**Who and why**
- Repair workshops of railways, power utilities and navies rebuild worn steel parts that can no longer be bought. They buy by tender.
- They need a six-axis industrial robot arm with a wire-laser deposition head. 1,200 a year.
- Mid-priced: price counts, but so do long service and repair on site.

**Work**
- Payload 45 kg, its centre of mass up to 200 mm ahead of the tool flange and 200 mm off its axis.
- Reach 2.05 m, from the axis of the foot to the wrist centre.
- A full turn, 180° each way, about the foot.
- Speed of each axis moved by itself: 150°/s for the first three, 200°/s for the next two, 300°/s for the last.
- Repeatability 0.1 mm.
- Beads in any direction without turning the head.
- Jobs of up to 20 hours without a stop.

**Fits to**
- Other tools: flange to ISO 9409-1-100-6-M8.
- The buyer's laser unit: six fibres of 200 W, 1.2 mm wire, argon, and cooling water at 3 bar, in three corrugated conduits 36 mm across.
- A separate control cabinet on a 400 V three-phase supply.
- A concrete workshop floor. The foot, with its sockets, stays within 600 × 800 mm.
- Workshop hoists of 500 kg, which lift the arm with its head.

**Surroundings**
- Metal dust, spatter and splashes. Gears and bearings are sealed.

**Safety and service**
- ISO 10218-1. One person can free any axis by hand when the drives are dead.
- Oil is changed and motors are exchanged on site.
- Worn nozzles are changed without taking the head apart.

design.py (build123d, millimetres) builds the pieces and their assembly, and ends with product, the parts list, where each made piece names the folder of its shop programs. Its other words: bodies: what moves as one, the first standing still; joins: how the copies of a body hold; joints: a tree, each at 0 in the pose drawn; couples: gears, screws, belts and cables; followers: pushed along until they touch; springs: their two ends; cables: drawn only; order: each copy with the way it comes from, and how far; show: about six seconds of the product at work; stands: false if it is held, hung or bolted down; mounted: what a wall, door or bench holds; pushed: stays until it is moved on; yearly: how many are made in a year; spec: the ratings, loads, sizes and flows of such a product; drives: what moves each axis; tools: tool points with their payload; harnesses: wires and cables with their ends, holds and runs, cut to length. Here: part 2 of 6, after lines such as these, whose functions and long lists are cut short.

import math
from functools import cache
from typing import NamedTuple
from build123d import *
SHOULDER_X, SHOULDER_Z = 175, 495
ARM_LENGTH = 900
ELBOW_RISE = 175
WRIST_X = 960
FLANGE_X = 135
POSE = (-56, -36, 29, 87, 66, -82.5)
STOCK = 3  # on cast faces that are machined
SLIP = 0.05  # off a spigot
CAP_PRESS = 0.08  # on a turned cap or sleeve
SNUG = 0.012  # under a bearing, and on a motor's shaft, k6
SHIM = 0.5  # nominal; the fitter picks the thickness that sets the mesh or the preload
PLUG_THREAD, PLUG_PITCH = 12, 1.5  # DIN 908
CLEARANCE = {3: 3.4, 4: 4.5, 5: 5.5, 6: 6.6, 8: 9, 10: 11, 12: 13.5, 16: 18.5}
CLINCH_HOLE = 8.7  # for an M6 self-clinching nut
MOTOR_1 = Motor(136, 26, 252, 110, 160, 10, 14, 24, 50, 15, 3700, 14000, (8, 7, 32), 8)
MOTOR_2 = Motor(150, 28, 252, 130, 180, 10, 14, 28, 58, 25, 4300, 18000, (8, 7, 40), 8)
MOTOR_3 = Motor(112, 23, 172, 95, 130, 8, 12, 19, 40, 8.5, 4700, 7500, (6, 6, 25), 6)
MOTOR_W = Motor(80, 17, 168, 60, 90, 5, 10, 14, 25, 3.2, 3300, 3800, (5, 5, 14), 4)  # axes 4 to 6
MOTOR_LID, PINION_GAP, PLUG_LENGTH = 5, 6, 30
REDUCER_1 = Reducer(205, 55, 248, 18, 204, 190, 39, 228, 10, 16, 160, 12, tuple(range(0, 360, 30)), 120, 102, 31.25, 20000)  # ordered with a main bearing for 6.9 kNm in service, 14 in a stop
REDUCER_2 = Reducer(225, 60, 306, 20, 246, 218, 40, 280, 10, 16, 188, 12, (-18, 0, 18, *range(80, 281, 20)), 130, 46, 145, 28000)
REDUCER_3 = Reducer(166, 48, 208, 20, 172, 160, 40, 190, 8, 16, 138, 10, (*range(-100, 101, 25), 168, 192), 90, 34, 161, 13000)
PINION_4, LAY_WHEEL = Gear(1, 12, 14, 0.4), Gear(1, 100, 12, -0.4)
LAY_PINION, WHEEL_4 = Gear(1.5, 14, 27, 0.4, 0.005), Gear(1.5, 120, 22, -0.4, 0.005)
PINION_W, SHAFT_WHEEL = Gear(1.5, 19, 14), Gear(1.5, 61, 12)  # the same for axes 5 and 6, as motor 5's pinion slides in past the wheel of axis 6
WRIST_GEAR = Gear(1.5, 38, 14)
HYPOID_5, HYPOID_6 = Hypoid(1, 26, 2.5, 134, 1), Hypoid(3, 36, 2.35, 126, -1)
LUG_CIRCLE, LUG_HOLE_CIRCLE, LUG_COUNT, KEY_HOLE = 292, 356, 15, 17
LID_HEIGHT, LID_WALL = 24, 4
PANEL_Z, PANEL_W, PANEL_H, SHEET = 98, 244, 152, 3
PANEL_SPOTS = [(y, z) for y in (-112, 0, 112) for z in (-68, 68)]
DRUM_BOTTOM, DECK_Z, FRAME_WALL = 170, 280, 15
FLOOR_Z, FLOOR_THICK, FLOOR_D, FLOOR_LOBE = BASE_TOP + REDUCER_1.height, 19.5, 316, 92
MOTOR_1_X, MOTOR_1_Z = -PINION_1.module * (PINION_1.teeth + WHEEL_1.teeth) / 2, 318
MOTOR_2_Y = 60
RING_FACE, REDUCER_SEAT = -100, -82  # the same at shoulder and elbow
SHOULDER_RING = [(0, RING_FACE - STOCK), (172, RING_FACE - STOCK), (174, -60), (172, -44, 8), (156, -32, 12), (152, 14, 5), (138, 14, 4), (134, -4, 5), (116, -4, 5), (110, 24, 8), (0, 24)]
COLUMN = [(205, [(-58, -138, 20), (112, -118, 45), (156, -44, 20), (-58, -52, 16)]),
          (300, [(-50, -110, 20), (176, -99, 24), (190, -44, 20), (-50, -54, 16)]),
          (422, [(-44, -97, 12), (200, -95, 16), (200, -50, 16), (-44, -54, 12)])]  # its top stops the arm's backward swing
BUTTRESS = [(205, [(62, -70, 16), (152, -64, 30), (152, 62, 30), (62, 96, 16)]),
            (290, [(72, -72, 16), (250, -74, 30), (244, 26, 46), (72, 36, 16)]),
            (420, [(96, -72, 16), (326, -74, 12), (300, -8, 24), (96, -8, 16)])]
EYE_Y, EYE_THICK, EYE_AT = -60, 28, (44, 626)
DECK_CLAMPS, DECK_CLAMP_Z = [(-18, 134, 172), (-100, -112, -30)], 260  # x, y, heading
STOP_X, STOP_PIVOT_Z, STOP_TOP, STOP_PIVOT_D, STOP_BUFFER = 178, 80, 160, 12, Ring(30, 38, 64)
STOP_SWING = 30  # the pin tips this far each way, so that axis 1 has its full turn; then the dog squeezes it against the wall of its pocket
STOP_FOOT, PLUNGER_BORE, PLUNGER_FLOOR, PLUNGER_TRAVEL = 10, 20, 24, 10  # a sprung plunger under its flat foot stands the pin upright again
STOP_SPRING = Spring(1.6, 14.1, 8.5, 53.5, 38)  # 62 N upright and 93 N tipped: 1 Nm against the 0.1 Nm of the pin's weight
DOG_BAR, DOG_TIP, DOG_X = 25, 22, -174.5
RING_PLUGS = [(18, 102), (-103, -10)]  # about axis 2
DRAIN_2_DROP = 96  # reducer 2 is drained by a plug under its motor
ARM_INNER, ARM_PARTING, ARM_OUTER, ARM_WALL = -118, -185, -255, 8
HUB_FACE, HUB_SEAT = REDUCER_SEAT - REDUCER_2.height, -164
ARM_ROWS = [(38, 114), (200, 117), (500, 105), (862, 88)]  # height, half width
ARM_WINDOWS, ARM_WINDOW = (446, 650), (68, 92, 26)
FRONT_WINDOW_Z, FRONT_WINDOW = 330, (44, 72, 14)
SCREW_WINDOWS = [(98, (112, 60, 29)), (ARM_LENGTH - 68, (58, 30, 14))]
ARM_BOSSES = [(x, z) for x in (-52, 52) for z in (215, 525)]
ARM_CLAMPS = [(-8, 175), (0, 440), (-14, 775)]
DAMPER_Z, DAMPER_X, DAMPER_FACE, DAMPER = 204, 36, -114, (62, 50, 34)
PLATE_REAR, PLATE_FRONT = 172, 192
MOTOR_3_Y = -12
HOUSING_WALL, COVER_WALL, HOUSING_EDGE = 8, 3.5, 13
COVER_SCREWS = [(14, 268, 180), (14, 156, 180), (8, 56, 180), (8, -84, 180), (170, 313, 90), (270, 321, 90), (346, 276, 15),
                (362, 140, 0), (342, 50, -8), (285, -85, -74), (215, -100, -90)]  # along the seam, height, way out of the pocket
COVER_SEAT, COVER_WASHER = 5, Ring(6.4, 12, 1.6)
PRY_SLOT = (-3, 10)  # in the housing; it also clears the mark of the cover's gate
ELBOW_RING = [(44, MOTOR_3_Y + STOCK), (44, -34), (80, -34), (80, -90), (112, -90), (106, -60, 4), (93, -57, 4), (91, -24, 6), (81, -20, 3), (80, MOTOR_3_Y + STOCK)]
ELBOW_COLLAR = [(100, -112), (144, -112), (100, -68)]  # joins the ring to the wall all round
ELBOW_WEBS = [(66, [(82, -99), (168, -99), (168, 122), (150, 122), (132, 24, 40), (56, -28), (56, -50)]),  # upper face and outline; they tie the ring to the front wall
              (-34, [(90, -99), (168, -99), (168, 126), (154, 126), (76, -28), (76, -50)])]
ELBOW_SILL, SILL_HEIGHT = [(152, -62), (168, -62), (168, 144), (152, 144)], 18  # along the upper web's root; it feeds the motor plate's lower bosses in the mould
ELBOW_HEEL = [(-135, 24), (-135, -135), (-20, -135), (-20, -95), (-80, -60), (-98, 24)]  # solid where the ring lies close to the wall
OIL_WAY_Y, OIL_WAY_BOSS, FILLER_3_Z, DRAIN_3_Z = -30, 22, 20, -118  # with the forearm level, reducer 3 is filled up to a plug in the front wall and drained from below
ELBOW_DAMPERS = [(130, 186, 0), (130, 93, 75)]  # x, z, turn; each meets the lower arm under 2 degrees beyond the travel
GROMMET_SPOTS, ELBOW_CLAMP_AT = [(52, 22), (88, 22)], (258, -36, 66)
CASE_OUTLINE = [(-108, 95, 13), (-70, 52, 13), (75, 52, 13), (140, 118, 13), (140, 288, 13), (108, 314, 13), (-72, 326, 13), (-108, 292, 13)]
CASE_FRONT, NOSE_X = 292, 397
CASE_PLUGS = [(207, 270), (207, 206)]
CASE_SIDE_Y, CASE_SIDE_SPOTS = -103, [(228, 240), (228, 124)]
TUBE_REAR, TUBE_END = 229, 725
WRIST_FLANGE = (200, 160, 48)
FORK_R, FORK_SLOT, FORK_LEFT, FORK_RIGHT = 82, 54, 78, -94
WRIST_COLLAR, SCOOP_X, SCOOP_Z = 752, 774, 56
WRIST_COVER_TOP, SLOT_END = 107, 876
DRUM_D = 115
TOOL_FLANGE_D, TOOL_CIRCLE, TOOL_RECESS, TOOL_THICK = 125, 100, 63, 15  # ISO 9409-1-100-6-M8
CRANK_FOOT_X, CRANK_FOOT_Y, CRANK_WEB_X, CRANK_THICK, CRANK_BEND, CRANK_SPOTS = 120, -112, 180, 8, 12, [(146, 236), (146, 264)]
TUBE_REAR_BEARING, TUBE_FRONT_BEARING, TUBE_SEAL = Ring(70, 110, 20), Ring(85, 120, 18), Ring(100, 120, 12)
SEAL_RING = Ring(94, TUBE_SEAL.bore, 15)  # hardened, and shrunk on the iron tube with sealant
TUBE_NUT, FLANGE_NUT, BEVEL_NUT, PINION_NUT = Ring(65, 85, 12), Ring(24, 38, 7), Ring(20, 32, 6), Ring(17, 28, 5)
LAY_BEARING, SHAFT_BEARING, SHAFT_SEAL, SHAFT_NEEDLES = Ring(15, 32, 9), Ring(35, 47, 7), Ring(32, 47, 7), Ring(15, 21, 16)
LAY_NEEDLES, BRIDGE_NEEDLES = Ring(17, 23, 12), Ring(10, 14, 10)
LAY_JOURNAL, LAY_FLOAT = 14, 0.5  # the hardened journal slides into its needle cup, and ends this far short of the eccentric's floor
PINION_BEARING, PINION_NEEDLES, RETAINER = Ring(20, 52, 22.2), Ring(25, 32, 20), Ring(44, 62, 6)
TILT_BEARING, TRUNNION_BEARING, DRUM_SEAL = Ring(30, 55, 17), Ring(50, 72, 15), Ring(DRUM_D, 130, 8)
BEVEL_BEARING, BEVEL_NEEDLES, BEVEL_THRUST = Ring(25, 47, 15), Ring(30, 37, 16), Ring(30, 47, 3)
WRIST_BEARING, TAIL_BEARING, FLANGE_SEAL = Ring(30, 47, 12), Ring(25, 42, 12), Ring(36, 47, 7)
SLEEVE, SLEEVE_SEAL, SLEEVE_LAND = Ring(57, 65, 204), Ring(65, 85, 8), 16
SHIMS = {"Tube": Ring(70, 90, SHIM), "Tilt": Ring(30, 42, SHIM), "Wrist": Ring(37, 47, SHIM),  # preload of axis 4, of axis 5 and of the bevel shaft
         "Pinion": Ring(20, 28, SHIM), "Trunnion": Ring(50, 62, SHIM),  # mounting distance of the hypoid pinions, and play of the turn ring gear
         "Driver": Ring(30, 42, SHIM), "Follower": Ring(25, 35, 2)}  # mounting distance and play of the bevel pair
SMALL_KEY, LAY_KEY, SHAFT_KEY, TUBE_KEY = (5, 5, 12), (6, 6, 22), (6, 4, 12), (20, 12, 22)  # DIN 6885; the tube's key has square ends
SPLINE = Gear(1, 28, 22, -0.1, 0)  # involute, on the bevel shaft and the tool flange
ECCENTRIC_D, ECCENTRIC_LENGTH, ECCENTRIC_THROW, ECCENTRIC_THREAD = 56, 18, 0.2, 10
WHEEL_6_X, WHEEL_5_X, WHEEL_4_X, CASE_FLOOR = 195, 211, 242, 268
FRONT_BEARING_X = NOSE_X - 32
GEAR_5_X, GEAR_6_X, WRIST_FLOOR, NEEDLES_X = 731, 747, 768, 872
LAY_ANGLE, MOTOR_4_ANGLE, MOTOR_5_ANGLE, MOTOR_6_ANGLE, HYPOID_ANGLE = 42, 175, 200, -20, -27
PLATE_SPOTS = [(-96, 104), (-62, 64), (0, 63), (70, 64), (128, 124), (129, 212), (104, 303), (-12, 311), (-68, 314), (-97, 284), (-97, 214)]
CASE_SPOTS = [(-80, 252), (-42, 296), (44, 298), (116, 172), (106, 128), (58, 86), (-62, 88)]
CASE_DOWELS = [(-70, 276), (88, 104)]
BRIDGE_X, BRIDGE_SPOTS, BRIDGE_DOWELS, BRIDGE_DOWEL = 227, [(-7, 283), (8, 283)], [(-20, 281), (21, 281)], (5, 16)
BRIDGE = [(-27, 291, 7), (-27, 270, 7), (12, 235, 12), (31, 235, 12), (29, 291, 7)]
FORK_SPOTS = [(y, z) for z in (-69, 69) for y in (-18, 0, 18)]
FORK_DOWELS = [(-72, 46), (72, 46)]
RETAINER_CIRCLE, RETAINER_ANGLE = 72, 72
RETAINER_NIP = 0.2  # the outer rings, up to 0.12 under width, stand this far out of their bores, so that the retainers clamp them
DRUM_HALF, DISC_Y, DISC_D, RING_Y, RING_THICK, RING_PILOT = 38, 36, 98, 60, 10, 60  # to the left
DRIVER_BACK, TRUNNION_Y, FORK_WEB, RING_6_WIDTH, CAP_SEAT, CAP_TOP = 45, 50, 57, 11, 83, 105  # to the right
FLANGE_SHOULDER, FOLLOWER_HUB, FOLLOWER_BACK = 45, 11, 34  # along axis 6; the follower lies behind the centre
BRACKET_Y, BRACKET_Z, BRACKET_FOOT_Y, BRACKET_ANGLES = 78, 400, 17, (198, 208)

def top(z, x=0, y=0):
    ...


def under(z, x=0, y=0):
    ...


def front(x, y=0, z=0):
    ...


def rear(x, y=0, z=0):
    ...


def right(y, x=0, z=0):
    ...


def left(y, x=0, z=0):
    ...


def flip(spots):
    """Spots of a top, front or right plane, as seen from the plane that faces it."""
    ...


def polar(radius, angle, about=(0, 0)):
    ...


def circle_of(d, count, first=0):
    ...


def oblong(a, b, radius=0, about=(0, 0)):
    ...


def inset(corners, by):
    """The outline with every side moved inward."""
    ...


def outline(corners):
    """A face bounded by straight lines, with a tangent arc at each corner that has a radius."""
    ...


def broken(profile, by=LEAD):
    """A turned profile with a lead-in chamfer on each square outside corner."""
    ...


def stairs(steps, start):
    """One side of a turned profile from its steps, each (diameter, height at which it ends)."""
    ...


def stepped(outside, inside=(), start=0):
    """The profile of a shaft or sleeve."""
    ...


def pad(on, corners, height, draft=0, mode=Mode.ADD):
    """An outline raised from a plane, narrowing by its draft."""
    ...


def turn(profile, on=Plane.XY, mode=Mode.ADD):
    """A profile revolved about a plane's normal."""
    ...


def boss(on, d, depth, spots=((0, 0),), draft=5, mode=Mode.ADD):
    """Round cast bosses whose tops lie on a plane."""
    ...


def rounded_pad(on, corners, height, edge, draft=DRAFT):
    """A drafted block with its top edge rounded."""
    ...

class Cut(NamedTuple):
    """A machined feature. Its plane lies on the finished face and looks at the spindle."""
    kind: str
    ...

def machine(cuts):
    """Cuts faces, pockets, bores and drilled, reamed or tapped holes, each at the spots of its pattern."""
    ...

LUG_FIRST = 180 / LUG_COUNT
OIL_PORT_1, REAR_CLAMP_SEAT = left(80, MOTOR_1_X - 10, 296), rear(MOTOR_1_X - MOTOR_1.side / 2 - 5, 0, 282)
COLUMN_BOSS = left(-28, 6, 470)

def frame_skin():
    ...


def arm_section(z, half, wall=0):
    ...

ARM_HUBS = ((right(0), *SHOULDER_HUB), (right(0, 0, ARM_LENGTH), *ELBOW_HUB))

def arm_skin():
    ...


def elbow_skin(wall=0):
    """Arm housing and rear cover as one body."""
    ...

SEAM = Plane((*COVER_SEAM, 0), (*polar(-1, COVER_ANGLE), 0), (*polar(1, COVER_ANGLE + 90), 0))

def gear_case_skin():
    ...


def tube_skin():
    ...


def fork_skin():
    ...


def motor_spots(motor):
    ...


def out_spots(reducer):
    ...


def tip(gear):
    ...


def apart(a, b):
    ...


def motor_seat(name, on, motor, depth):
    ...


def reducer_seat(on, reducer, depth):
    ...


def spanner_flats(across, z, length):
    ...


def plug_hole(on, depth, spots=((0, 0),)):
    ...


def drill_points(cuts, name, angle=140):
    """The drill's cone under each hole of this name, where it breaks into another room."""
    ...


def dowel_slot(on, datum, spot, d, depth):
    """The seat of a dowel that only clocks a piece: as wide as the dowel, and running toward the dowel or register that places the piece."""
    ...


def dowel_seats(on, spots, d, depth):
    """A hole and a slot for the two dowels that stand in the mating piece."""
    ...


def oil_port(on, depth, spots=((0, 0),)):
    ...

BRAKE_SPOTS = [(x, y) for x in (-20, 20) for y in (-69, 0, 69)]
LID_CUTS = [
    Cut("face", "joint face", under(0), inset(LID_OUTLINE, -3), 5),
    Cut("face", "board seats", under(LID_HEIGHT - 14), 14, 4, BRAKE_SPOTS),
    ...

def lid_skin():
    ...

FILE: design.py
def lid_room():
    with BuildPart() as room:
        add(rounded_pad(top(-14), oblong(102, 178, 14), LID_HEIGHT - LID_WALL + 14, 4, 4))
        boss(under(LID_HEIGHT - 16), 9, 14, BRAKE_SPOTS, mode=Mode.SUBTRACT)
    return room.part


def make_base_lid():
    with BuildPart() as lid:
        add(lid_skin())
        add(lid_room(), mode=Mode.SUBTRACT)
        machine(LID_CUTS)
    return lid.part


def make_outlet_bracket():
    """The tab above the connector plate that takes the user's air coupling."""
    with BuildPart() as tab:
        with BuildSketch():
            add(outline([(-10, 58, 4), (130, 58, 4), (130, 156, 8), (74, 156, 8), (74, 78, 8), (-10, 78, 4)]))
            with Locations([spot for spot in PANEL_SPOTS if min(spot) >= 0]):
                Circle(CLEARANCE[6] / 2, mode=Mode.SUBTRACT)
            with Locations((102, 130)):
                Circle(10.5, mode=Mode.SUBTRACT)
        extrude(amount=SHEET)
    return tab.part


STOP_REACH = STOP_TOP - STOP_PIVOT_Z
STOP_PIN = stepped([(STOP_BUFFER.outer - 0.5, STOP_REACH - STOP_BUFFER.width), (STOP_BUFFER.bore + 0.4, STOP_REACH)], start=-STOP_FOOT)
STOP_PIN_CUTS = [Cut("drill", "pivot hole", front(STOP_BUFFER.outer / 2), STOP_PIVOT_D + 0.2, STOP_BUFFER.outer + 1)]


def make_stop_pin():
    with BuildPart() as pin:
        turn(STOP_PIN)
        machine(STOP_PIN_CUTS)
    return pin.part


PLUNGER_TOP = STOP_PIVOT_Z - STOP_FOOT - PLUNGER_FLOOR
STOP_PLUNGER = stepped([(PLUNGER_BORE - 0.2, PLUNGER_TOP - 4), (34, PLUNGER_TOP)], [(15, STOP_SPRING.fitted_length), (0, PLUNGER_TOP)], PLUNGER_TRAVEL)


def make_stop_plunger():  # greased
    return make_turned(STOP_PLUNGER)


def make_stop_spring():
    with BuildPart() as spring:
        with BuildSketch():
            Circle(STOP_SPRING.outer / 2)
            Circle(STOP_SPRING.outer / 2 - STOP_SPRING.wire, mode=Mode.SUBTRACT)
        extrude(amount=STOP_SPRING.fitted_length)
    return spring.part


# ================================================================ frame
FLOOR_TOP = FLOOR_Z + FLOOR_THICK
FLOOR_SPOTS = [spot for spot in circle_of(LUG_CIRCLE, LUG_COUNT, LUG_FIRST - POSE[0]) if math.dist(spot, (MOTOR_1_X, 0)) > 46]
FLOOR_DOWEL = polar(LUG_CIRCLE / 2, -POSE[0])
MOTOR_1_SEAT, MOTOR_2_SEAT = top(MOTOR_1_Z, MOTOR_1_X), left(MOTOR_2_Y, SHOULDER_X, SHOULDER_Z)
REDUCER_2_SEAT, RING_PORTS = right(REDUCER_SEAT, SHOULDER_X, SHOULDER_Z), left(24.5, SHOULDER_X, SHOULDER_Z)
DRAIN_2 = left(SHOULDER_RING[-1][1], SHOULDER_X, SHOULDER_Z - DRAIN_2_DROP)
BRACKET_SPOTS = [polar(145, angle, (SHOULDER_X, SHOULDER_Z)) for angle in BRACKET_ANGLES]
SLEEVE_TOP = DECK_Z - 8
FRAME_CUTS = [
    Cut("face", "underside", under(DRUM_BOTTOM), oblong(400, 350, 0, (-24, 0)), 6),
    Cut("bore", "recess for the floor", under(DRUM_BOTTOM), FLOOR_D, FLOOR_TOP - DRUM_BOTTOM),
    Cut("pocket", "recess for the floor's lobe", under(DRUM_BOTTOM, MOTOR_1_X), FLOOR_LOBE + 10, FLOOR_TOP - DRUM_BOTTOM),
    Cut("bore", "sleeve seat", under(240), SLEEVE.outer, SLEEVE_TOP - 240),
    Cut("tap", "floor screws", under(FLOOR_TOP), 10, 18, flip(FLOOR_SPOTS)),
    dowel_slot(under(FLOOR_TOP), *flip([(0, 0), FLOOR_DOWEL]), 8, 11),
    Cut("face", "motor 1 face", MOTOR_1_SEAT, oblong(156, 156), 6),
    *motor_seat("motor 1", MOTOR_1_SEAT, MOTOR_1, 8),
    Cut("face", "ring face", right(RING_FACE, SHOULDER_X, SHOULDER_Z), 352, 6),
    Cut("pocket", "recess for the reducer", right(RING_FACE, SHOULDER_X, SHOULDER_Z), REDUCER_2.rim + 14, REDUCER_SEAT - RING_FACE),
    *reducer_seat(REDUCER_2_SEAT, REDUCER_2, 24),
    Cut("drill", "lifting eye", right(EYE_Y - EYE_THICK / 2 - 1), 22, EYE_THICK + 2, [EYE_AT]),
    Cut("face", "motor 2 face", MOTOR_2_SEAT, oblong(170, 170), 6),
    *motor_seat("motor 2", MOTOR_2_SEAT, MOTOR_2, 8),
    *oil_port(RING_PORTS, 48, flip(RING_PLUGS)),
    Cut("drill", "oil way", DRAIN_2, PLUG_THREAD - PLUG_PITCH, 42),
    plug_hole(DRAIN_2, 13),
    *oil_port(OIL_PORT_1, 48),
    Cut("face", "bracket seats", left(BRACKET_FOOT_Y), 20, 4, flip(BRACKET_SPOTS)),
    Cut("tap", "bracket screws", left(BRACKET_FOOT_Y), 6, 12, flip(BRACKET_SPOTS)),
    Cut("tap", "equipment hole in the rim", left(17, SHOULDER_X, SHOULDER_Z), 8, 14, flip([polar(150, 135)])),
    Cut("tap", "equipment hole in the column", COLUMN_BOSS, 8, 14),
    Cut("tap", "clamp screws", top(DECK_CLAMP_Z), 6, 12, [(x, y) for x, y, _ in DECK_CLAMPS]),
    Cut("tap", "rear clamp screw", REAR_CLAMP_SEAT, 6, 11)]


@cache
def frame_rooms():
    with BuildPart() as spur_room:
        for levels in (COLUMN, BUTTRESS):
            loft([top(z) * outline(inset(corners, FRAME_WALL)) for z, corners in levels], ruled=True)
        turn(stepped([(REDUCER_2.rim + 30, 150)], start=-150), left(0, SHOULDER_X, SHOULDER_Z), Mode.SUBTRACT)
        turn([(120, 200), (200, 200), (200, 260), (120, 212)], mode=Mode.SUBTRACT)  # metal round the floor screws
        pad(right(-56, 150, 300), oblong(500, 300), 10, mode=Mode.SUBTRACT)  # web between column and buttress
        split(bisect_by=top(372), keep=Keep.BOTTOM)
        turn([(0, 160), (154, 160), (154, FLOOR_TOP - STOCK), (128, FLOOR_TOP - STOCK), (126, 236, 14), (47, 252, 5), (44, 241), (29.5, 241), (29.5, 290), (0, 290)])
        turn([(0, 160), (37, 160), (37, 280, 10), (52, 304), (52, 330), (0, 330)], top(0, MOTOR_1_X))
    with BuildPart() as reducer_room:
        turn([(0, -110), (156, -110), (156, REDUCER_SEAT - STOCK), (109, REDUCER_SEAT - STOCK), (109, -62), (130, -56, 6), (130, -18, 8), (106, -16, 20),
              (64, 4, 8), (62, 70), (0, 70)], left(0, SHOULDER_X, SHOULDER_Z))
    return [spur_room.part, reducer_room.part]


def make_frame():
    with BuildPart() as frame:
        add(frame_skin())
        add(frame_rooms(), mode=Mode.SUBTRACT)
        machine(FRAME_CUTS)
    return frame.part


FLOOR_CUTS = [
    Cut("bore", "reducer pilot", under(0), REDUCER_1.spigot, FLOOR_THICK + 0.5),
    Cut("drill", "reducer screws", under(0), CLEARANCE[12], FLOOR_THICK + 0.5, flip(out_spots(REDUCER_1))),
    Cut("face", "frame screw seats", under(10), 17, 10, flip(FLOOR_SPOTS)),
    Cut("drill", "frame screws", under(10), CLEARANCE[10], 10.5, flip(FLOOR_SPOTS)),
    Cut("ream", "frame dowel", top(FLOOR_THICK, *FLOOR_DOWEL), 8, 10)]


def floor_outline():
    with BuildSketch() as plan:
        add(Rot(0, 0, 180) * Circle((FLOOR_D - SLIP) / 2, mode=Mode.PRIVATE))
        with Locations((MOTOR_1_X, 0)):
            Circle(FLOOR_LOBE / 2)
        fillet(plan.vertices().filter_by(lambda v: abs(v.Y) > 1), 10.5)
    return plan.sketch


def make_frame_floor():
    with BuildPart() as floor:
        extrude(floor_outline(), FLOOR_THICK)
        machine(FLOOR_CUTS)
    return floor.part


def make_stop_dog():
    """A lug welded under the floor; its flanks lie flat on the tipped stop pin."""
    root = DOG_TIP / 2 + DOG_BAR * math.tan(math.radians(STOP_SWING))
    with BuildPart() as dog:
        pad(front(-DOG_BAR / 2), [(-DOG_TIP / 2, -DOG_BAR), (DOG_TIP / 2, -DOG_BAR), (root, 0), (-root, 0)], DOG_BAR)
    return dog.part


CABLE_SLEEVE = broken([(SLEEVE.bore / 2, 0), (SLEEVE.outer / 2, 0), (SLEEVE.outer / 2, SLEEVE.width - 33), ((SLEEVE.outer + CAP_PRESS) / 2, SLEEVE.width - 30),
                       ((SLEEVE.outer + CAP_PRESS) / 2, SLEEVE.width), (SLEEVE.bore / 2, SLEEVE.width)])


def make_turned(profile, cuts=()):
    with BuildPart() as piece:
        turn(profile)
        machine(cuts)
    return piece.part


def make_cable_sleeve():
    return make_turned(CABLE_SLEEVE)


def lid_spots(motor):
    return circle_of(motor.side - 13, 4)


def make_motor_lid(motor):
    with BuildPart() as lid:
        with BuildSketch():
            add(motor_section(motor))
            with Locations(lid_spots(motor)):
                Circle(CLEARANCE[4] / 2, mode=Mode.SUBTRACT)
        extrude(amount=MOTOR_LID)
    return lid.part


def folded(line, thick, radius=0):
    """The section of a sheet bent along a line, which lies on its right; the inside radius is one thickness unless given."""
    points = [Vector(*p) for p in line]
    ways = [(b - a).normalized() for a, b in zip(points, points[1:])]
    near, far, radius = [], [], radius or thick
    for p, a, b in zip(points, ways[:1] + ways, ways + ways[-1:]):
        q, hand = p + Vector(-a.Y - b.Y, a.X + b.X) * (thick / (1 + a.dot(b))), a.cross(b).Z
        radii = (0, 0) if abs(hand) < 1e-6 else (radius + thick, radius) if hand > 0 else (radius, radius + thick)
        near.append((p.X, p.Y, radii[0]))
        far.append((q.X, q.Y, radii[1]))
    return near + far[::-1]


BRACKET_LINE = [(BRACKET_FOOT_Y, 462), (BRACKET_FOOT_Y, BRACKET_Z - SHEET), (BRACKET_Y - SHEET, BRACKET_Z - SHEET), (BRACKET_Y - SHEET, 298)]
BRACKET_X, TRUNK_CLAMP_Y = (-36, 64), 58
BRACKET_NOTCH = (26, 40)


def make_cable_bracket():
    with BuildPart() as bracket:
        pad(front(BRACKET_X[0]), folded(BRACKET_LINE, SHEET), BRACKET_X[1] - BRACKET_X[0])
        pad(top(380), [(-60, 0), (BRACKET_NOTCH[0], 0), (*BRACKET_NOTCH, 6), (-60, BRACKET_NOTCH[1])], 100, mode=Mode.SUBTRACT)
        machine([Cut("drill", "foot screws", left(BRACKET_FOOT_Y + SHEET), CLEARANCE[6], SHEET, flip(BRACKET_SPOTS)),
                 Cut("drill", "clamp nut", top(BRACKET_Z, 0, TRUNK_CLAMP_Y), CLINCH_HOLE, SHEET)])
    return bracket.part


# ================================================================ lower arm
DAMPER_SPOTS = [(side * DAMPER_X + k, DAMPER_Z) for side in (-1, 1) for k in (-15, 15)]
DOME_PLUGS = [(0, -42), (0, ARM_LENGTH + 22)]
ARM_CUTS = [
    *(cut for (on, rim, _), reducer in zip(ARM_HUBS, (REDUCER_2, REDUCER_3)) for cut in (
        Cut("face", "hub face", left(HUB_FACE, 0, on.origin.Z), 2 * rim + 4, 6),
        Cut("bore", "reducer pilot", left(HUB_FACE, 0, on.origin.Z), reducer.spigot, 8),
        Cut("face", "screw seats", on.offset(-HUB_SEAT), reducer.out_screw + 9, 24, out_spots(reducer)),
        Cut("drill", "reducer screws", left(HUB_FACE, 0, on.origin.Z), CLEARANCE[reducer.out_screw], 46, flip(out_spots(reducer))))),
    Cut("face", "damper seat", left(DAMPER_FACE, 0, DAMPER_Z), oblong(160, 70), 4),
    Cut("tap", "damper screws", left(DAMPER_FACE), 8, 14, flip(DAMPER_SPOTS)),
    Cut("face", "clamp seats", right(ARM_OUTER - 4), oblong(64, 42), 4, ARM_CLAMPS),
    Cut("tap", "clamp screws", right(ARM_OUTER - 4), 6, 14, ARM_CLAMPS),
    Cut("tap", "equipment holes", right(ARM_OUTER - 5), 8, 15, ARM_BOSSES),
    Cut("drill", "drain holes", right(ARM_OUTER), 14, 22, DOME_PLUGS)]


@cache
def arm_room():
    with BuildPart() as room:
        loft([arm_section(min(max(z, 46), 854), half, ARM_WALL) for z, half in ARM_ROWS])
        for (on, rim, dome), reducer in zip(ARM_HUBS, (REDUCER_2, REDUCER_3)):
            turn([(0, 110), (rim - 10, 110), (rim - 14, -HUB_SEAT + 1.5, 5), (0, -HUB_SEAT + 1.5)], on, Mode.SUBTRACT)
            hole = reducer.spigot / 2 - STOCK
            turn([(0, 80), (hole, 80), (hole, 168), (hole + 2, -ARM_OUTER - 16, 14), (0, -ARM_OUTER - 12)], on)
        for z in ARM_WINDOWS:
            pad(left(ARM_INNER - 20, 0, z), oblong(*ARM_WINDOW), 60)
        for z, window in SCREW_WINDOWS:
            pad(right(HUB_SEAT - 12, 0, z), oblong(*window), 120)
        pad(front(80, ARM_PARTING + 14, FRONT_WINDOW_Z), oblong(*FRONT_WINDOW), 70)
    return room.part


def make_lower_arm():
    with BuildPart() as arm:
        add(arm_skin())
        add(arm_room(), mode=Mode.SUBTRACT)
        machine(ARM_CUTS)
    return arm.part


# ================================================================ arm housing, cover, motor plate and gear case
AXIS_4 = (0, ELBOW_RISE)
LAY_AT = polar(apart(LAY_PINION, WHEEL_4), LAY_ANGLE, AXIS_4)
WRIST_MOTORS = [polar(apart(PINION_4, LAY_WHEEL), MOTOR_4_ANGLE, LAY_AT),
                *(polar(apart(PINION_W, SHAFT_WHEEL), angle, AXIS_4) for angle in (MOTOR_5_ANGLE, MOTOR_6_ANGLE))]
REDUCER_3_SEAT, MOTOR_3_SEAT, CRANK_SEAT = right(REDUCER_SEAT), left(MOTOR_3_Y), right(CRANK_FOOT_Y, 142, 250)
FILLER_3, DRAIN_3 = front(PLATE_REAR, OIL_WAY_Y, FILLER_3_Z), under(DRAIN_3_Z, 0, OIL_WAY_Y)
COVER_SPOTS = [(u, v) for u, v, _ in COVER_SCREWS]
ELBOW_DAMPER_SEATS = [Plane(right(DAMPER_FACE, x, z).location * Rot(0, 0, angle)) for x, z, angle in ELBOW_DAMPERS]
HOUSING_CUTS = [
    Cut("pocket", "reducer face", right(REDUCER_SEAT - STOCK), REDUCER_3.rim + 2, STOCK),
    *reducer_seat(REDUCER_3_SEAT, REDUCER_3, REDUCER_3.sunk + 3),
    *(cut for on in ELBOW_DAMPER_SEATS for cut in (Cut("face", "damper seat", on, oblong(70, 58), 4), Cut("tap", "damper screws", on, 8, 20, [(-15, 0), (15, 0)]))),
    Cut("face", "holder bracket seat", CRANK_SEAT, oblong(70, 70), 4),
    Cut("tap", "holder bracket screws", right(CRANK_FOOT_Y), 8, 16, CRANK_SPOTS),
    Cut("face", "motor 3 face", MOTOR_3_SEAT, 164, 4),
    *motor_seat("motor 3", MOTOR_3_SEAT, MOTOR_3, 20)[:1],
    Cut("tap", "motor 3 screws", MOTOR_3_SEAT, MOTOR_3.screw, 12, motor_spots(MOTOR_3)),
    Cut("face", "front face", front(PLATE_REAR), oblong(340, 500, 0, (30, 100)), 6),
    Cut("tap", "motor plate screws", front(PLATE_REAR), 8, 18, PLATE_SPOTS),
    Cut("drill", "oil way", FILLER_3, PLUG_THREAD - PLUG_PITCH, 102),
    plug_hole(FILLER_3, 13),
    Cut("drill", "grommet holes", front(PLATE_REAR), 24, 12, GROMMET_SPOTS)]
SEAM_CUTS = [Cut("tap", "cover screws", SEAM, 6, 13, COVER_SPOTS)]
DRAIN_3_CUTS = [Cut("drill", "oil way", DRAIN_3.offset(2), PLUG_THREAD - PLUG_PITCH, 48), plug_hole(DRAIN_3.offset(2), 15)]


@cache
def housing_casting():
    with BuildPart() as collar:
        turn(ELBOW_COLLAR, left(0))
        split(bisect_by=top(115), keep=Keep.BOTTOM)  # the screws of motor 5 pass over it
    with BuildPart() as room:
        add(elbow_skin(HOUSING_WALL))
        split(bisect_by=front(PLATE_REAR - HOUSING_WALL), keep=Keep.BOTTOM)
        pad(front(PLATE_REAR - 20), inset(CASE_OUTLINE, HOUSING_WALL + 1), 40)
        boss(rear(PLATE_REAR - 28), 20, 40, flip(PLATE_SPOTS), 2, Mode.SUBTRACT)
        for spot in COVER_SPOTS:
            turn([(0, -22), (8, -22, 4), (9, 8), (0, 8)], Plane(SEAM.location * Pos(*spot)), Mode.SUBTRACT)
        boss(left(-88), 20, 16, flip(CRANK_SPOTS), mode=Mode.SUBTRACT)
        add(collar.part, mode=Mode.SUBTRACT)
        pad(right(-66), ELBOW_HEEL, 50, mode=Mode.SUBTRACT)
        for port, length in ((FILLER_3, 96), (DRAIN_3, 40)):
            turn(stepped([(OIL_WAY_BOSS, -3)], start=-length), port, Mode.SUBTRACT)
        for z, web in ELBOW_WEBS:
            pad(top(z), web, -HOUSING_WALL, mode=Mode.SUBTRACT)
        pad(top(ELBOW_WEBS[0][0]), ELBOW_SILL, -SILL_HEIGHT, mode=Mode.SUBTRACT)
    with BuildPart() as housing:
        add(elbow_skin())
        split(bisect_by=front(PLATE_REAR + STOCK), keep=Keep.BOTTOM)
        add(room.part, mode=Mode.SUBTRACT)
        split(bisect_by=SEAM, keep=Keep.BOTTOM)
        pad(SEAM, oblong(24, 14, 0, PRY_SLOT), -1, mode=Mode.SUBTRACT)
        turn(ELBOW_RING, left(0))
        turn([(0, -120), (107, -120), (106.5, REDUCER_SEAT - STOCK), (0, REDUCER_SEAT - STOCK)], left(0), Mode.SUBTRACT)
        for on in ELBOW_DAMPER_SEATS:
            pad(on.offset(-12), oblong(68, 56, 8), 14, 8)
        pad(CRANK_SEAT.offset(-8), oblong(52, 58, 8), 10, 8)
    return housing.part


def make_arm_housing():
    with BuildPart() as housing:
        add(housing_casting())
        machine(HOUSING_CUTS + SEAM_CUTS + DRAIN_3_CUTS)
        drill_points(HOUSING_CUTS, "oil way")
        drill_points(DRAIN_3_CUTS, "oil way", 118)
    return housing.part


def screw_pockets(grow, start):
    """The scoops in which the cover's screws lie, open toward its rim and widening with the draft."""
    scoop = [(-7 - grow, -7 - grow, 6.5 + grow), (70, -12 - grow), (70, 12 + grow), (-7 - grow, 7 + grow, 6.5 + grow)]
    return [pad(Plane(SEAM.location * Pos(u, v, start) * Rot(0, 0, way)), scoop, 130, -1.5, Mode.PRIVATE) for u, v, way in COVER_SCREWS]


@cache
def cover_body(wall=0):
    with BuildPart() as body:
        add(elbow_skin(wall))
        add(screw_pockets(wall, -2 if wall else COVER_SEAT), mode=Mode.SUBTRACT)
        split(bisect_by=SEAM, keep=Keep.TOP)
    return body.part


COVER_CUTS = [Cut("drill", "screw holes", SEAM.offset(COVER_SEAT), 7, COVER_SEAT, COVER_SPOTS)]


def make_rear_cover():
    with BuildPart() as cover:
        add(cover_body())
        add(cover_body(COVER_WALL), mode=Mode.SUBTRACT)
        machine(COVER_CUTS)
    return cover.part


PLATE_THICK = PLATE_FRONT - PLATE_REAR

PLATE_CUTS = [
    Cut("bore", "lay shaft bearing", top(PLATE_THICK), LAY_BEARING.outer, LAY_BEARING.width, [LAY_AT]),  # H7: the outer ring slides in
    Cut("pocket", "bearing relief", top(PLATE_THICK), 25, LAY_BEARING.width + 1, [LAY_AT]),
    Cut("bore", "motor pilots", top(PLATE_THICK), MOTOR_W.pilot, PLATE_THICK + 0.5, WRIST_MOTORS),
    *dowel_seats(top(PLATE_THICK), CASE_DOWELS, 8, 11),
    Cut("face", "housing screw seats", top(PLATE_THICK - 9), 14, 9, PLATE_SPOTS),
    Cut("drill", "housing screws", top(PLATE_THICK - 9), CLEARANCE[8], PLATE_THICK - 8.5, PLATE_SPOTS),
    Cut("drill", "gear case screws", top(PLATE_THICK), CLEARANCE[8], PLATE_THICK + 0.5, CASE_SPOTS),
    Cut("tap", "motor screws", under(0), MOTOR_W.screw, 12, flip([(y + a, z + b) for y, z in WRIST_MOTORS for a, b in motor_spots(MOTOR_W)]))]


def make_motor_plate():  # a plate of its own, as the mill can't reach these seats inside the housing
    with BuildPart() as plate:
        pad(Plane.XY, CASE_OUTLINE, PLATE_THICK)
        machine(PLATE_CUTS)
    return plate.part


CASE_REAR, NOSE_FACE = rear(PLATE_FRONT), front(NOSE_X, *AXIS_4)
ELBOW_CLAMP_SEAT, CASE_PORTS = under(ELBOW_CLAMP_AT[2], *ELBOW_CLAMP_AT[:2]), left(136)
ECCENTRIC_AT = polar(ECCENTRIC_THROW, LAY_ANGLE - 90, LAY_AT)
ECCENTRIC_SEAT = front(CASE_FRONT - 2, *ECCENTRIC_AT)
BRIDGE_SEAT, BRIDGE_POCKET = rear(BRIDGE_X + BRIDGE_NEEDLES.width), oblong(64, 60, 8.5, (1, 263))
CASE_CUTS = [
    Cut("face", "joint face", CASE_REAR, flip(inset(CASE_OUTLINE, -4)), 6),
    Cut("bore", "rear tube bearing", rear(CASE_FLOOR - 1, *AXIS_4), TUBE_REAR_BEARING.outer, TUBE_REAR_BEARING.width + 1),
    Cut("bore", "seat of the eccentric", rear(CASE_FLOOR - 1, *ECCENTRIC_AT), ECCENTRIC_D, ECCENTRIC_LENGTH + 1),
    Cut("pocket", "seat of the pinion bridge", CASE_REAR, flip(BRIDGE_POCKET), BRIDGE_SEAT.origin.X - PLATE_FRONT),
    Cut("tap", "bridge screws", BRIDGE_SEAT, 6, 14, flip(BRIDGE_SPOTS)),
    Cut("ream", "bridge dowels", BRIDGE_SEAT, BRIDGE_DOWEL[0], BRIDGE_DOWEL[1] / 2 + 1, flip(BRIDGE_DOWELS)),
    Cut("tap", "motor plate screws", CASE_REAR, 8, 18, flip(CASE_SPOTS)),
    Cut("ream", "dowels", CASE_REAR, 8, 11, flip(CASE_DOWELS)),
    Cut("face", "nose", NOSE_FACE, 144, 6),
    Cut("bore", "front tube bearing and seal", NOSE_FACE, TUBE_FRONT_BEARING.outer, NOSE_X - FRONT_BEARING_X),
    Cut("face", "seat of the eccentric's nut", ECCENTRIC_SEAT, 24, 14),
    Cut("drill", "stem of the eccentric", ECCENTRIC_SEAT, CLEARANCE[ECCENTRIC_THREAD], 11),
    Cut("face", "plug seats", CASE_PORTS, 22, 4, flip(CASE_PLUGS)),
    plug_hole(CASE_PORTS, 28, flip(CASE_PLUGS)),
    Cut("face", "equipment seats", right(CASE_SIDE_Y), 22, 6, CASE_SIDE_SPOTS),
    Cut("tap", "equipment holes in the side", right(CASE_SIDE_Y), 8, 10, CASE_SIDE_SPOTS),
    Cut("face", "clamp seat", ELBOW_CLAMP_SEAT, 40, 20, [(-15, 0), (15, 0)]),
    Cut("tap", "clamp screw", ELBOW_CLAMP_SEAT, 6, 11),
    Cut("tap", "equipment holes", top(ELBOW_RISE + 101), 8, 14, [(326, -20), (326, 20)])]


@cache
def gear_case_room():
    with BuildPart() as room:
        turn([(0, 150), (97, 150), (94, CASE_FLOOR, 3), (50, CASE_FLOOR), (50, 296), (57, 304), (57, 350), (54, 358), (54, 440), (0, 440)], front(0, *AXIS_4))
        turn([(0, 150), (56, 150), (53, CASE_FLOOR, 3), (0, CASE_FLOOR)], front(0, *LAY_AT))
        pad(front(150), inset(BRIDGE_POCKET, 1.5), BRIDGE_SEAT.origin.X - STOCK - 150, 1.5)
    return room.part


def make_gear_case():
    with BuildPart() as case:
        add(gear_case_skin())
        add(gear_case_room(), mode=Mode.SUBTRACT)
        machine(CASE_CUTS)
    return case.part


BRIDGE_CUTS = [Cut(kind, name, top(BRIDGE_NEEDLES.width), d, BRIDGE_NEEDLES.width + 0.5, spots) for kind, name, d, spots in (
    ("ream", "needle bearing", BRIDGE_NEEDLES.outer, WRIST_MOTORS[:1]), ("drill", "screws", CLEARANCE[6], BRIDGE_SPOTS))]
BRIDGE_CUTS += dowel_seats(top(BRIDGE_NEEDLES.width), BRIDGE_DOWELS, BRIDGE_DOWEL[0], BRIDGE_NEEDLES.width + 0.5)


def make_pinion_bridge():
    """It carries the tip of motor 4's pinion, and takes three quarters of the tooth force off the motor's shaft."""
    with BuildPart() as bridge:
        pad(Plane.XY, BRIDGE, BRIDGE_NEEDLES.width)
        machine(BRIDGE_CUTS)
    return bridge.part


ECCENTRIC_END, ECCENTRIC_NECK = 40, ECCENTRIC_LENGTH + 3
LAY_ECCENTRIC = stepped([(ECCENTRIC_D - SLIP, ECCENTRIC_LENGTH), (ECCENTRIC_THREAD, ECCENTRIC_END)])
ECCENTRIC_MOUTH, ECCENTRIC_RECESS = under(0, ECCENTRIC_THROW), LAY_JOURNAL - LAY_NEEDLES.width
ECCENTRIC_CUTS = [Cut("pocket", "room for the lay pinion", ECCENTRIC_MOUTH, 30, ECCENTRIC_RECESS),
                  Cut("bore", "lay shaft bearing", ECCENTRIC_MOUTH.offset(-ECCENTRIC_RECESS), LAY_NEEDLES.outer, LAY_NEEDLES.width),
                  Cut("pocket", "end stop of the lay shaft", ECCENTRIC_MOUTH, 20, LAY_JOURNAL + LAY_FLOAT), *spanner_flats(7, ECCENTRIC_END, 10)]


def make_lay_eccentric():
    """Turned by its flats, it brings the lay pinion up to the tube wheel; its nut then clamps it."""
    return make_turned(LAY_ECCENTRIC, ECCENTRIC_CUTS)


# ================================================================ forearm tube
def keyseat(on, key):
    """The seat of a key, with its round corners beyond a square-ended one; the plane touches the shaft, and its x runs along it."""
    shape = oblong(key[2] + 7, key[0], 3.5) if key == TUBE_KEY else oblong(key[2], key[0], key[0] / 2)
    return Cut("pocket", "keyseat", on, shape, key[1] * 0.625)


TUBE_SHOULDER = CASE_FLOOR + TUBE_REAR_BEARING.width + SHIM  # the nut clamps wheel, bearing and shim hard against it
TUBE_STEPS = [(TUBE_NUT.bore, WHEEL_4_X + 4), (TUBE_REAR_BEARING.bore, TUBE_SHOULDER), (78, FRONT_BEARING_X - 4),
              (TUBE_FRONT_BEARING.bore, FRONT_BEARING_X + TUBE_FRONT_BEARING.width), (SEAL_RING.bore + CAP_PRESS, NOSE_X + 2)]
TUBE_KEY_SEAT, TUBE_FACE = top(TUBE_REAR_BEARING.bore / 2, WHEEL_4_X + 15), front(TUBE_END)
TUBE_ROOM = [(0, 180), (21, 180), (21, 276), (27, 292), (28, 370), (45, 420), (40, 660), (42, 686, 6), (21, 694), (21, 780), (0, 780)]
TUBE_REAR_BORE = Cut("bore", "rear shaft bearing", rear(TUBE_REAR), SHAFT_BEARING.outer, SHAFT_BEARING.width)
TUBE_CUTS = [
    Cut("face", "wrist face", TUBE_FACE, oblong(220, 180), 6),
    Cut("bore", "front shaft bearing and seal", TUBE_FACE, SHAFT_BEARING.outer, 21),
    Cut("tap", "wrist screws", TUBE_FACE, 8, 19, FORK_SPOTS),
    Cut("ream", "dowels", TUBE_FACE, 8, 11, FORK_DOWELS),
    keyseat(TUBE_KEY_SEAT, TUBE_KEY),
    Cut("pocket", "calibration pocket", under(-WRIST_FLANGE[1] / 2 - 1, 688, 14), oblong(22, 24, 5.5), 18)]


def tube_casting(stock=0):
    with BuildPart() as tube:
        add(tube_skin())
        split(bisect_by=front(NOSE_X + 2 - stock), keep=Keep.TOP)
        turn(stepped([(d + 2 * stock, x - stock) for d, x in TUBE_STEPS[:-1]] + [(TUBE_STEPS[-1][0] + 2 * stock, NOSE_X + 6)], start=TUBE_REAR - stock), front(0))
    return tube.part


def make_forearm_tube():
    with BuildPart() as tube:
        add(tube_casting())
        turn(TUBE_ROOM, front(0), Mode.SUBTRACT)
        machine([TUBE_REAR_BORE, *TUBE_CUTS])
    return tube.part


def make_seal_ring():
    return make_turned(stepped([SEAL_RING[1:]], [SEAL_RING[::2]]))


# ================================================================ wrist
HYPOID_5_AT = polar(apart(WRIST_GEAR, WRIST_GEAR), HYPOID_ANGLE)
HYPOID_6_AT = polar(apart(WRIST_GEAR, WRIST_GEAR), 180 - HYPOID_ANGLE)
HYPOID_SPOTS = [HYPOID_5_AT, HYPOID_6_AT]
RETAINER_TURNS = (RETAINER_ANGLE, 180 - RETAINER_ANGLE)


def retainer_spots(circle):
    return [(y + a, z + b) for (y, z), first in zip(HYPOID_SPOTS, RETAINER_TURNS) for a, b in circle_of(circle, 3, first)]


FORK_REAR, FORK_FACE, FORK_BORE, CAP_FACE = rear(TUBE_END), left(FORK_LEFT, WRIST_X), HYPOID_5.ring + 3, right(-CAP_SEAT, WRIST_X)
WRIST_COVER_SPOTS = [polar(74.5, angle) for angle in range(-135, 136, 45)] + [(-146, -40), (-146, 40)]
WRIST_COVER_DOWELS = [(-100, -50), (-100, 50)]
CAP_D, CAP_PILOT, CAP_SPOTS = 152, 130, circle_of(141, 8)
FORK_PORT = under(-65, 824, -56)
GEAR_POCKET = oblong(156, 80, 30, (0, -4))
NECK_R, TRUNNION_END = (47.5, 38), TRUNNION_Y + SHIM + TRUNNION_BEARING.width
RING_6_HUB = TRUNNION_END + SHIM + BEVEL_THRUST.width
RING_6_BACK = RING_6_HUB + RING_6_WIDTH
PINION_COLLAR = WRIST_FLOOR + PINION_BEARING.width + SHIM
FORK_CUTS = [
    Cut("face", "cover face", FORK_FACE, oblong(264, 190, 10.5, (-31, 0)), 24),
    Cut("tap", "cover screws", FORK_FACE, 5, 11, WRIST_COVER_SPOTS),
    Cut("ream", "cover dowels", FORK_FACE, 8, 11, WRIST_COVER_DOWELS),
    Cut("bore", "cover pilot", FORK_FACE, FORK_BORE, FORK_LEFT - DRUM_HALF),
    Cut("bore", "seal seats", left(DRUM_HALF, WRIST_X), DRUM_SEAL.outer, 2 * DRUM_HALF),
    Cut("bore", "trunnion bearing", left(-TRUNNION_Y - 1.5, WRIST_X), TRUNNION_BEARING.outer, TRUNNION_END - TRUNNION_Y - 1.5),
    Cut("face", "cap seat", CAP_FACE, oblong(180, 190, 10.5, (88 - CAP_D / 2, 0)), 14),
    Cut("bore", "cap pilot", CAP_FACE, CAP_PILOT, 6),
    Cut("tap", "cap screws", CAP_FACE, 5, 12, CAP_SPOTS),
    Cut("face", "forearm face", FORK_REAR, oblong(220, 180), 6),
    Cut("pocket", "gear pocket", FORK_REAR, flip(GEAR_POCKET), WRIST_FLOOR + RETAINER_NIP - TUBE_END),
    Cut("pocket", "room for the input gears", FORK_REAR, RETAINER.outer + 6, WRIST_FLOOR + RETAINER_NIP - TUBE_END, flip(HYPOID_SPOTS)),
    Cut("pocket", "room for the retainers' ears", FORK_REAR, 28, WRIST_FLOOR + RETAINER_NIP - TUBE_END, flip(retainer_spots(RETAINER_CIRCLE - 13))),
    Cut("bore", "pinion bearings", rear(WRIST_FLOOR + RETAINER_NIP), PINION_BEARING.outer, PINION_BEARING.width - RETAINER_NIP, flip(HYPOID_SPOTS)),
    Cut("pocket", "bearing reliefs", rear(WRIST_FLOOR), 40, 29, flip(HYPOID_SPOTS)),
    Cut("pocket", "pinion tunnels", rear(WRIST_FLOOR), PINION_NEEDLES.outer + 1, NEEDLES_X - WRIST_FLOOR, flip(HYPOID_SPOTS)),
    Cut("pocket", "room for the pinions' heads", rear(NEEDLES_X), PINION_NEEDLES.bore + 1, 45, flip(HYPOID_SPOTS)),
    Cut("deep bore", "needle bearings", rear(NEEDLES_X), PINION_NEEDLES.outer, PINION_NEEDLES.width, flip(HYPOID_SPOTS)),
    Cut("tap", "bearing retainers", rear(WRIST_FLOOR + RETAINER_NIP), 6, 16, flip(retainer_spots(RETAINER_CIRCLE))),
    *dowel_seats(FORK_REAR, flip(FORK_DOWELS), 8, 11),
    Cut("drill", "forearm screws", FORK_REAR, CLEARANCE[8], WRIST_COLLAR - TUBE_END + 4, FORK_SPOTS),
    *oil_port(FORK_PORT, 28),
    *(Cut("pocket", "screw seats", on, oblong(36, 62, 6.5), 23) for on in (top(82, WRIST_COLLAR + 16), under(-82, WRIST_COLLAR + 16)))]
FORK_ROOM = [(0, -130), (62, -130), (62, -79), (66, -79), (66, -FORK_WEB, 2), (45, -FORK_WEB, 2), (44, -69.5), (33, -69.5), (33, -TRUNNION_Y - 1.5),
             (NECK_R[1] + 2, -TRUNNION_Y - 1.5), (NECK_R[0] + 1.5, -DRUM_HALF - 1.5), (62, -DRUM_HALF - 1.5), (62, 41), (65, 41), (65, 120), (0, 120)]  # a web carries the trunnion's bearing


@cache
def fork_rooms():
    with BuildPart() as slot:
        pad(front(798), oblong(130, 90, 12, (-5, 0)), SLOT_END - 808)
        for spot in HYPOID_SPOTS:
            turn(stepped([(50, SLOT_END)], start=WRIST_FLOOR), front(0, *spot), Mode.SUBTRACT)
        pad(top(-120), oblong(240, FORK_SLOT, 12, (SLOT_END + 120, 0)), 240)
        for on in (top(SCOOP_Z), under(-SCOOP_Z)):  # scoops that let the tool flange swing back
            pad(on, [(SCOOP_X, -38, 8), (862, -40, 20), (900, -20), (900, 20), (862, 40, 20), (SCOOP_X, 38, 8)], 120 - SCOOP_Z)
        turn(FORK_ROOM, left(0, WRIST_X))
        pad(front(690), inset(GEAR_POCKET, STOCK), WRIST_FLOOR - STOCK - 690)
        pad(front(750), oblong(40, 48, 12, (0, 8)), SLOT_END - 760)
    return list(slot.solids())


def make_wrist_fork():
    with BuildPart() as fork:
        add(fork_skin())
        add(fork_rooms(), mode=Mode.SUBTRACT)
        machine(FORK_CUTS)
    return fork.part


def retainer_blank():
    """A ring with three ears; its sides touch the ring this many degrees from each ear."""
    reach, rim = 47, RETAINER.outer / 2
    with BuildSketch() as blank:
        add(outline([(*polar(rim / math.cos(math.radians(half)), ear + aside), radius)
                     for ear in (0, 120, 240) for half, aside, radius in ((reach, 0, 6.5), (60 - reach, 60, rim))]))
        Circle(RETAINER.bore / 2, mode=Mode.SUBTRACT)
        with Locations(circle_of(RETAINER_CIRCLE, 3)):
            Circle(CLEARANCE[6] / 2, mode=Mode.SUBTRACT)
    return blank.sketch


def make_bearing_retainer():
    with BuildPart() as retainer:
        extrude(retainer_blank(), RETAINER.width)
    return retainer.part


WRIST_COVER = [(-160, -49, 14), (-45, -80, 100), (80, -80, 79), (80, 80, 79), (-45, 80, 100), (-160, 49, 14)]
WRIST_COVER_THICK = WRIST_COVER_TOP - FORK_LEFT
WRIST_PORT, WRIST_PAD_X = top(WRIST_COVER_THICK - 5, -48), -112
WRIST_COVER_CUTS = [
    Cut("face", "joint face", under(0), inset(WRIST_COVER, -3), 5),
    Cut("bore", "tilt bearing", under(0), TILT_BEARING.outer, TILT_BEARING.width),
    *dowel_seats(under(0), WRIST_COVER_DOWELS, 8, 11),
    Cut("face", "screw seats", top(10), 13, WRIST_COVER_THICK, WRIST_COVER_SPOTS),
    Cut("drill", "screw holes", top(10), CLEARANCE[5], 11, WRIST_COVER_SPOTS),
    Cut("tap", "holes for the calibration tool", top(WRIST_COVER_THICK + 5, WRIST_PAD_X), 6, 8, [(0, -22), (0, 22)]),
    Cut("face", "plug seat", WRIST_PORT, 22, 6),
    plug_hole(WRIST_PORT, 19)]


def wrist_cover_skin():
    with BuildPart() as skin:
        loft([top(z) * outline(inset(WRIST_COVER, by)) for z, by in ((-2, 0), (12, 0.5), (WRIST_COVER_THICK, 12))], ruled=True)
        add(rounded_pad(top(WRIST_COVER_THICK - 1, WRIST_PAD_X), oblong(44, 64, 8), 6, 2, 10))  # pad for the calibration tool
    return skin.part


def wrist_cover_rooms():
    return [make_turned([(0, -16), (62, -16), (58, 6, 3), (24, 6, 2), (23, TILT_BEARING.width + 3, 3), (0, TILT_BEARING.width + 3)]),
            rounded_pad(top(-16, -110), oblong(62, 52, 14), 35, 6, 6)]


def make_wrist_cover():
    with BuildPart() as cover:
        add(wrist_cover_skin())
        add(wrist_cover_rooms(), mode=Mode.SUBTRACT)
        machine(WRIST_COVER_CUTS)
    return cover.part


BEVEL_END = RING_6_BACK + BEVEL_BEARING.width
SHANK_END = BEVEL_END + BEVEL_NUT.width + 0.5
SIDE_CAP = broken([(0, SHANK_END + 0.5), (20, SHANK_END + 0.5), (20, BEVEL_END + SHIM), (BEVEL_BEARING.outer / 2, BEVEL_END + SHIM), (BEVEL_BEARING.outer / 2, RING_6_BACK),
                   ((CAP_PILOT - SLIP) / 2, RING_6_BACK), ((CAP_PILOT - SLIP) / 2, CAP_SEAT), (CAP_D / 2, CAP_SEAT), (CAP_D / 2, CAP_SEAT + 6), (62, CAP_SEAT + 6), (36, CAP_TOP), (0, CAP_TOP)])
SIDE_CAP_CUTS = [Cut("drill", "screw holes", top(CAP_SEAT + 6), CLEARANCE[5], 7, CAP_SPOTS)]


def make_side_cap():
    return make_turned(SIDE_CAP, SIDE_CAP_CUTS)


RING_SPOTS = [polar(43, side * angle) for side in (-1, 1) for angle in (30, 50, 70, 90, 165)]
FRONT_SEAT, TAIL_SEAT = FLANGE_SHOULDER - WRIST_BEARING.width, FOLLOWER_BACK + SHIMS["Follower"].width
FLANGE_TAIL, TAIL_CAP_D = -TAIL_SEAT - TAIL_BEARING.width, 47
TRUNNION_D = TRUNNION_BEARING.bore + SNUG
TILT_CUTS = [
    *(Cut("pocket", "room for the bevel follower", top(DRUM_HALF, 13 - FOLLOWER_BACK), oblong(27, width, 10.5), DRUM_HALF + depth) for width, depth in ((90, 32), (62, 39))),
    Cut("pocket", "room for the bevel driver", top(DISC_Y, -1.5), 65, DISC_Y + DRIVER_BACK + 0.5),
    Cut("tap", "ring gear screws", top(DISC_Y), 6, 13, RING_SPOTS),
    Cut("bore", "bevel shaft bearing", under(-TRUNNION_END), BEVEL_NEEDLES.outer, TRUNNION_END - DRIVER_BACK),
    Cut("bore", "front bearing and seal", front(58), WRIST_BEARING.outer, 58 - FRONT_SEAT),
    Cut("pocket", "flange shaft way", front(FRONT_SEAT), 40, 10),
    Cut("bore", "tail cap", rear(-58), TAIL_CAP_D, 58 + FLANGE_TAIL),
    Cut("bore", "tail bearing", rear(FLANGE_TAIL), TAIL_BEARING.outer, TAIL_BEARING.width),
    Cut("pocket", "flange shaft way", rear(-TAIL_SEAT), 37, 3)]


def tilt_drum(trunnion=TRUNNION_D, drum=DRUM_D):
    return broken([(0, -TRUNNION_END), (trunnion / 2, -TRUNNION_END), (trunnion / 2, -TRUNNION_Y), (NECK_R[1], -TRUNNION_Y), (NECK_R[0], -DRUM_HALF),
                   (drum / 2, -DRUM_HALF), (drum / 2, DRUM_HALF), (DISC_D / 2, DRUM_HALF), (DISC_D / 2, DISC_Y), (0, DISC_Y)])


def make_tilt_housing():
    return make_turned(tilt_drum(), TILT_CUTS)


DISC_END = FORK_LEFT + TILT_BEARING.width
SUPPORT_STEPS = [(DISC_D - SLIP, RING_Y - SHIM), (RING_PILOT - SLIP, RING_Y + RING_THICK), (38, FORK_LEFT - SHIM), (TILT_BEARING.bore + SNUG, DISC_END)]
SUPPORT_HOLLOW = [(74, DISC_Y + 12), (0, DISC_END)]
SUPPORT_CUTS = [Cut("drill", "ring gear screws", top(RING_Y - SHIM), CLEARANCE[6], RING_Y - DISC_Y, RING_SPOTS)]


def make_support_disc():
    return make_turned(stepped(SUPPORT_STEPS, SUPPORT_HOLLOW, DISC_Y), SUPPORT_CUTS)


def ring_shim_blank():
    with BuildSketch() as blank:
        Circle(DISC_D / 2)
        Circle(RING_PILOT / 2 + 0.5, mode=Mode.SUBTRACT)
        with Locations(RING_SPOTS):
            Circle(CLEARANCE[6] / 2, mode=Mode.SUBTRACT)
    return blank.sketch


def make_ring_gear_shim():  # it sets the play of the tilt ring gear
    with BuildPart() as shim:
        extrude(ring_shim_blank(), SHIM)
    return shim.part


FLANGE_START, SPLINE_START = FLANGE_TAIL - FLANGE_NUT.width - 1, -FOLLOWER_HUB - SPLINE.width
FLANGE_STEPS = [(FLANGE_NUT.bore, FLANGE_TAIL + 2), (TAIL_BEARING.bore + SNUG, SPLINE_START), (tip(SPLINE), -FOLLOWER_HUB),
                (25, 11 - FOLLOWER_HUB), (WRIST_BEARING.bore + SNUG, FLANGE_SHOULDER), (FLANGE_SEAL.bore, 58)]  # the hob runs out in the neck
TOOL_SPOTS, TOOL_DOWEL = circle_of(TOOL_CIRCLE, 6), (0, TOOL_CIRCLE / 2)
FLANGE_CUTS = [
    Cut("tap", "tool screws", top(FLANGE_X), 8, TOOL_THICK + 1, TOOL_SPOTS),
    Cut("ream", "tool dowel", top(FLANGE_X), 8, 11, [TOOL_DOWEL])]


def flange_profile(steps):
    return broken([(0, FLANGE_START), *stairs(steps, FLANGE_START), (21, 62), (21, 104, 10), (44, FLANGE_X - TOOL_THICK), (TOOL_FLANGE_D / 2, FLANGE_X - TOOL_THICK),
                   (TOOL_FLANGE_D / 2, FLANGE_X), (TOOL_RECESS / 2, FLANGE_X), (TOOL_RECESS / 2, FLANGE_X - 7), (0, FLANGE_X - 7)])
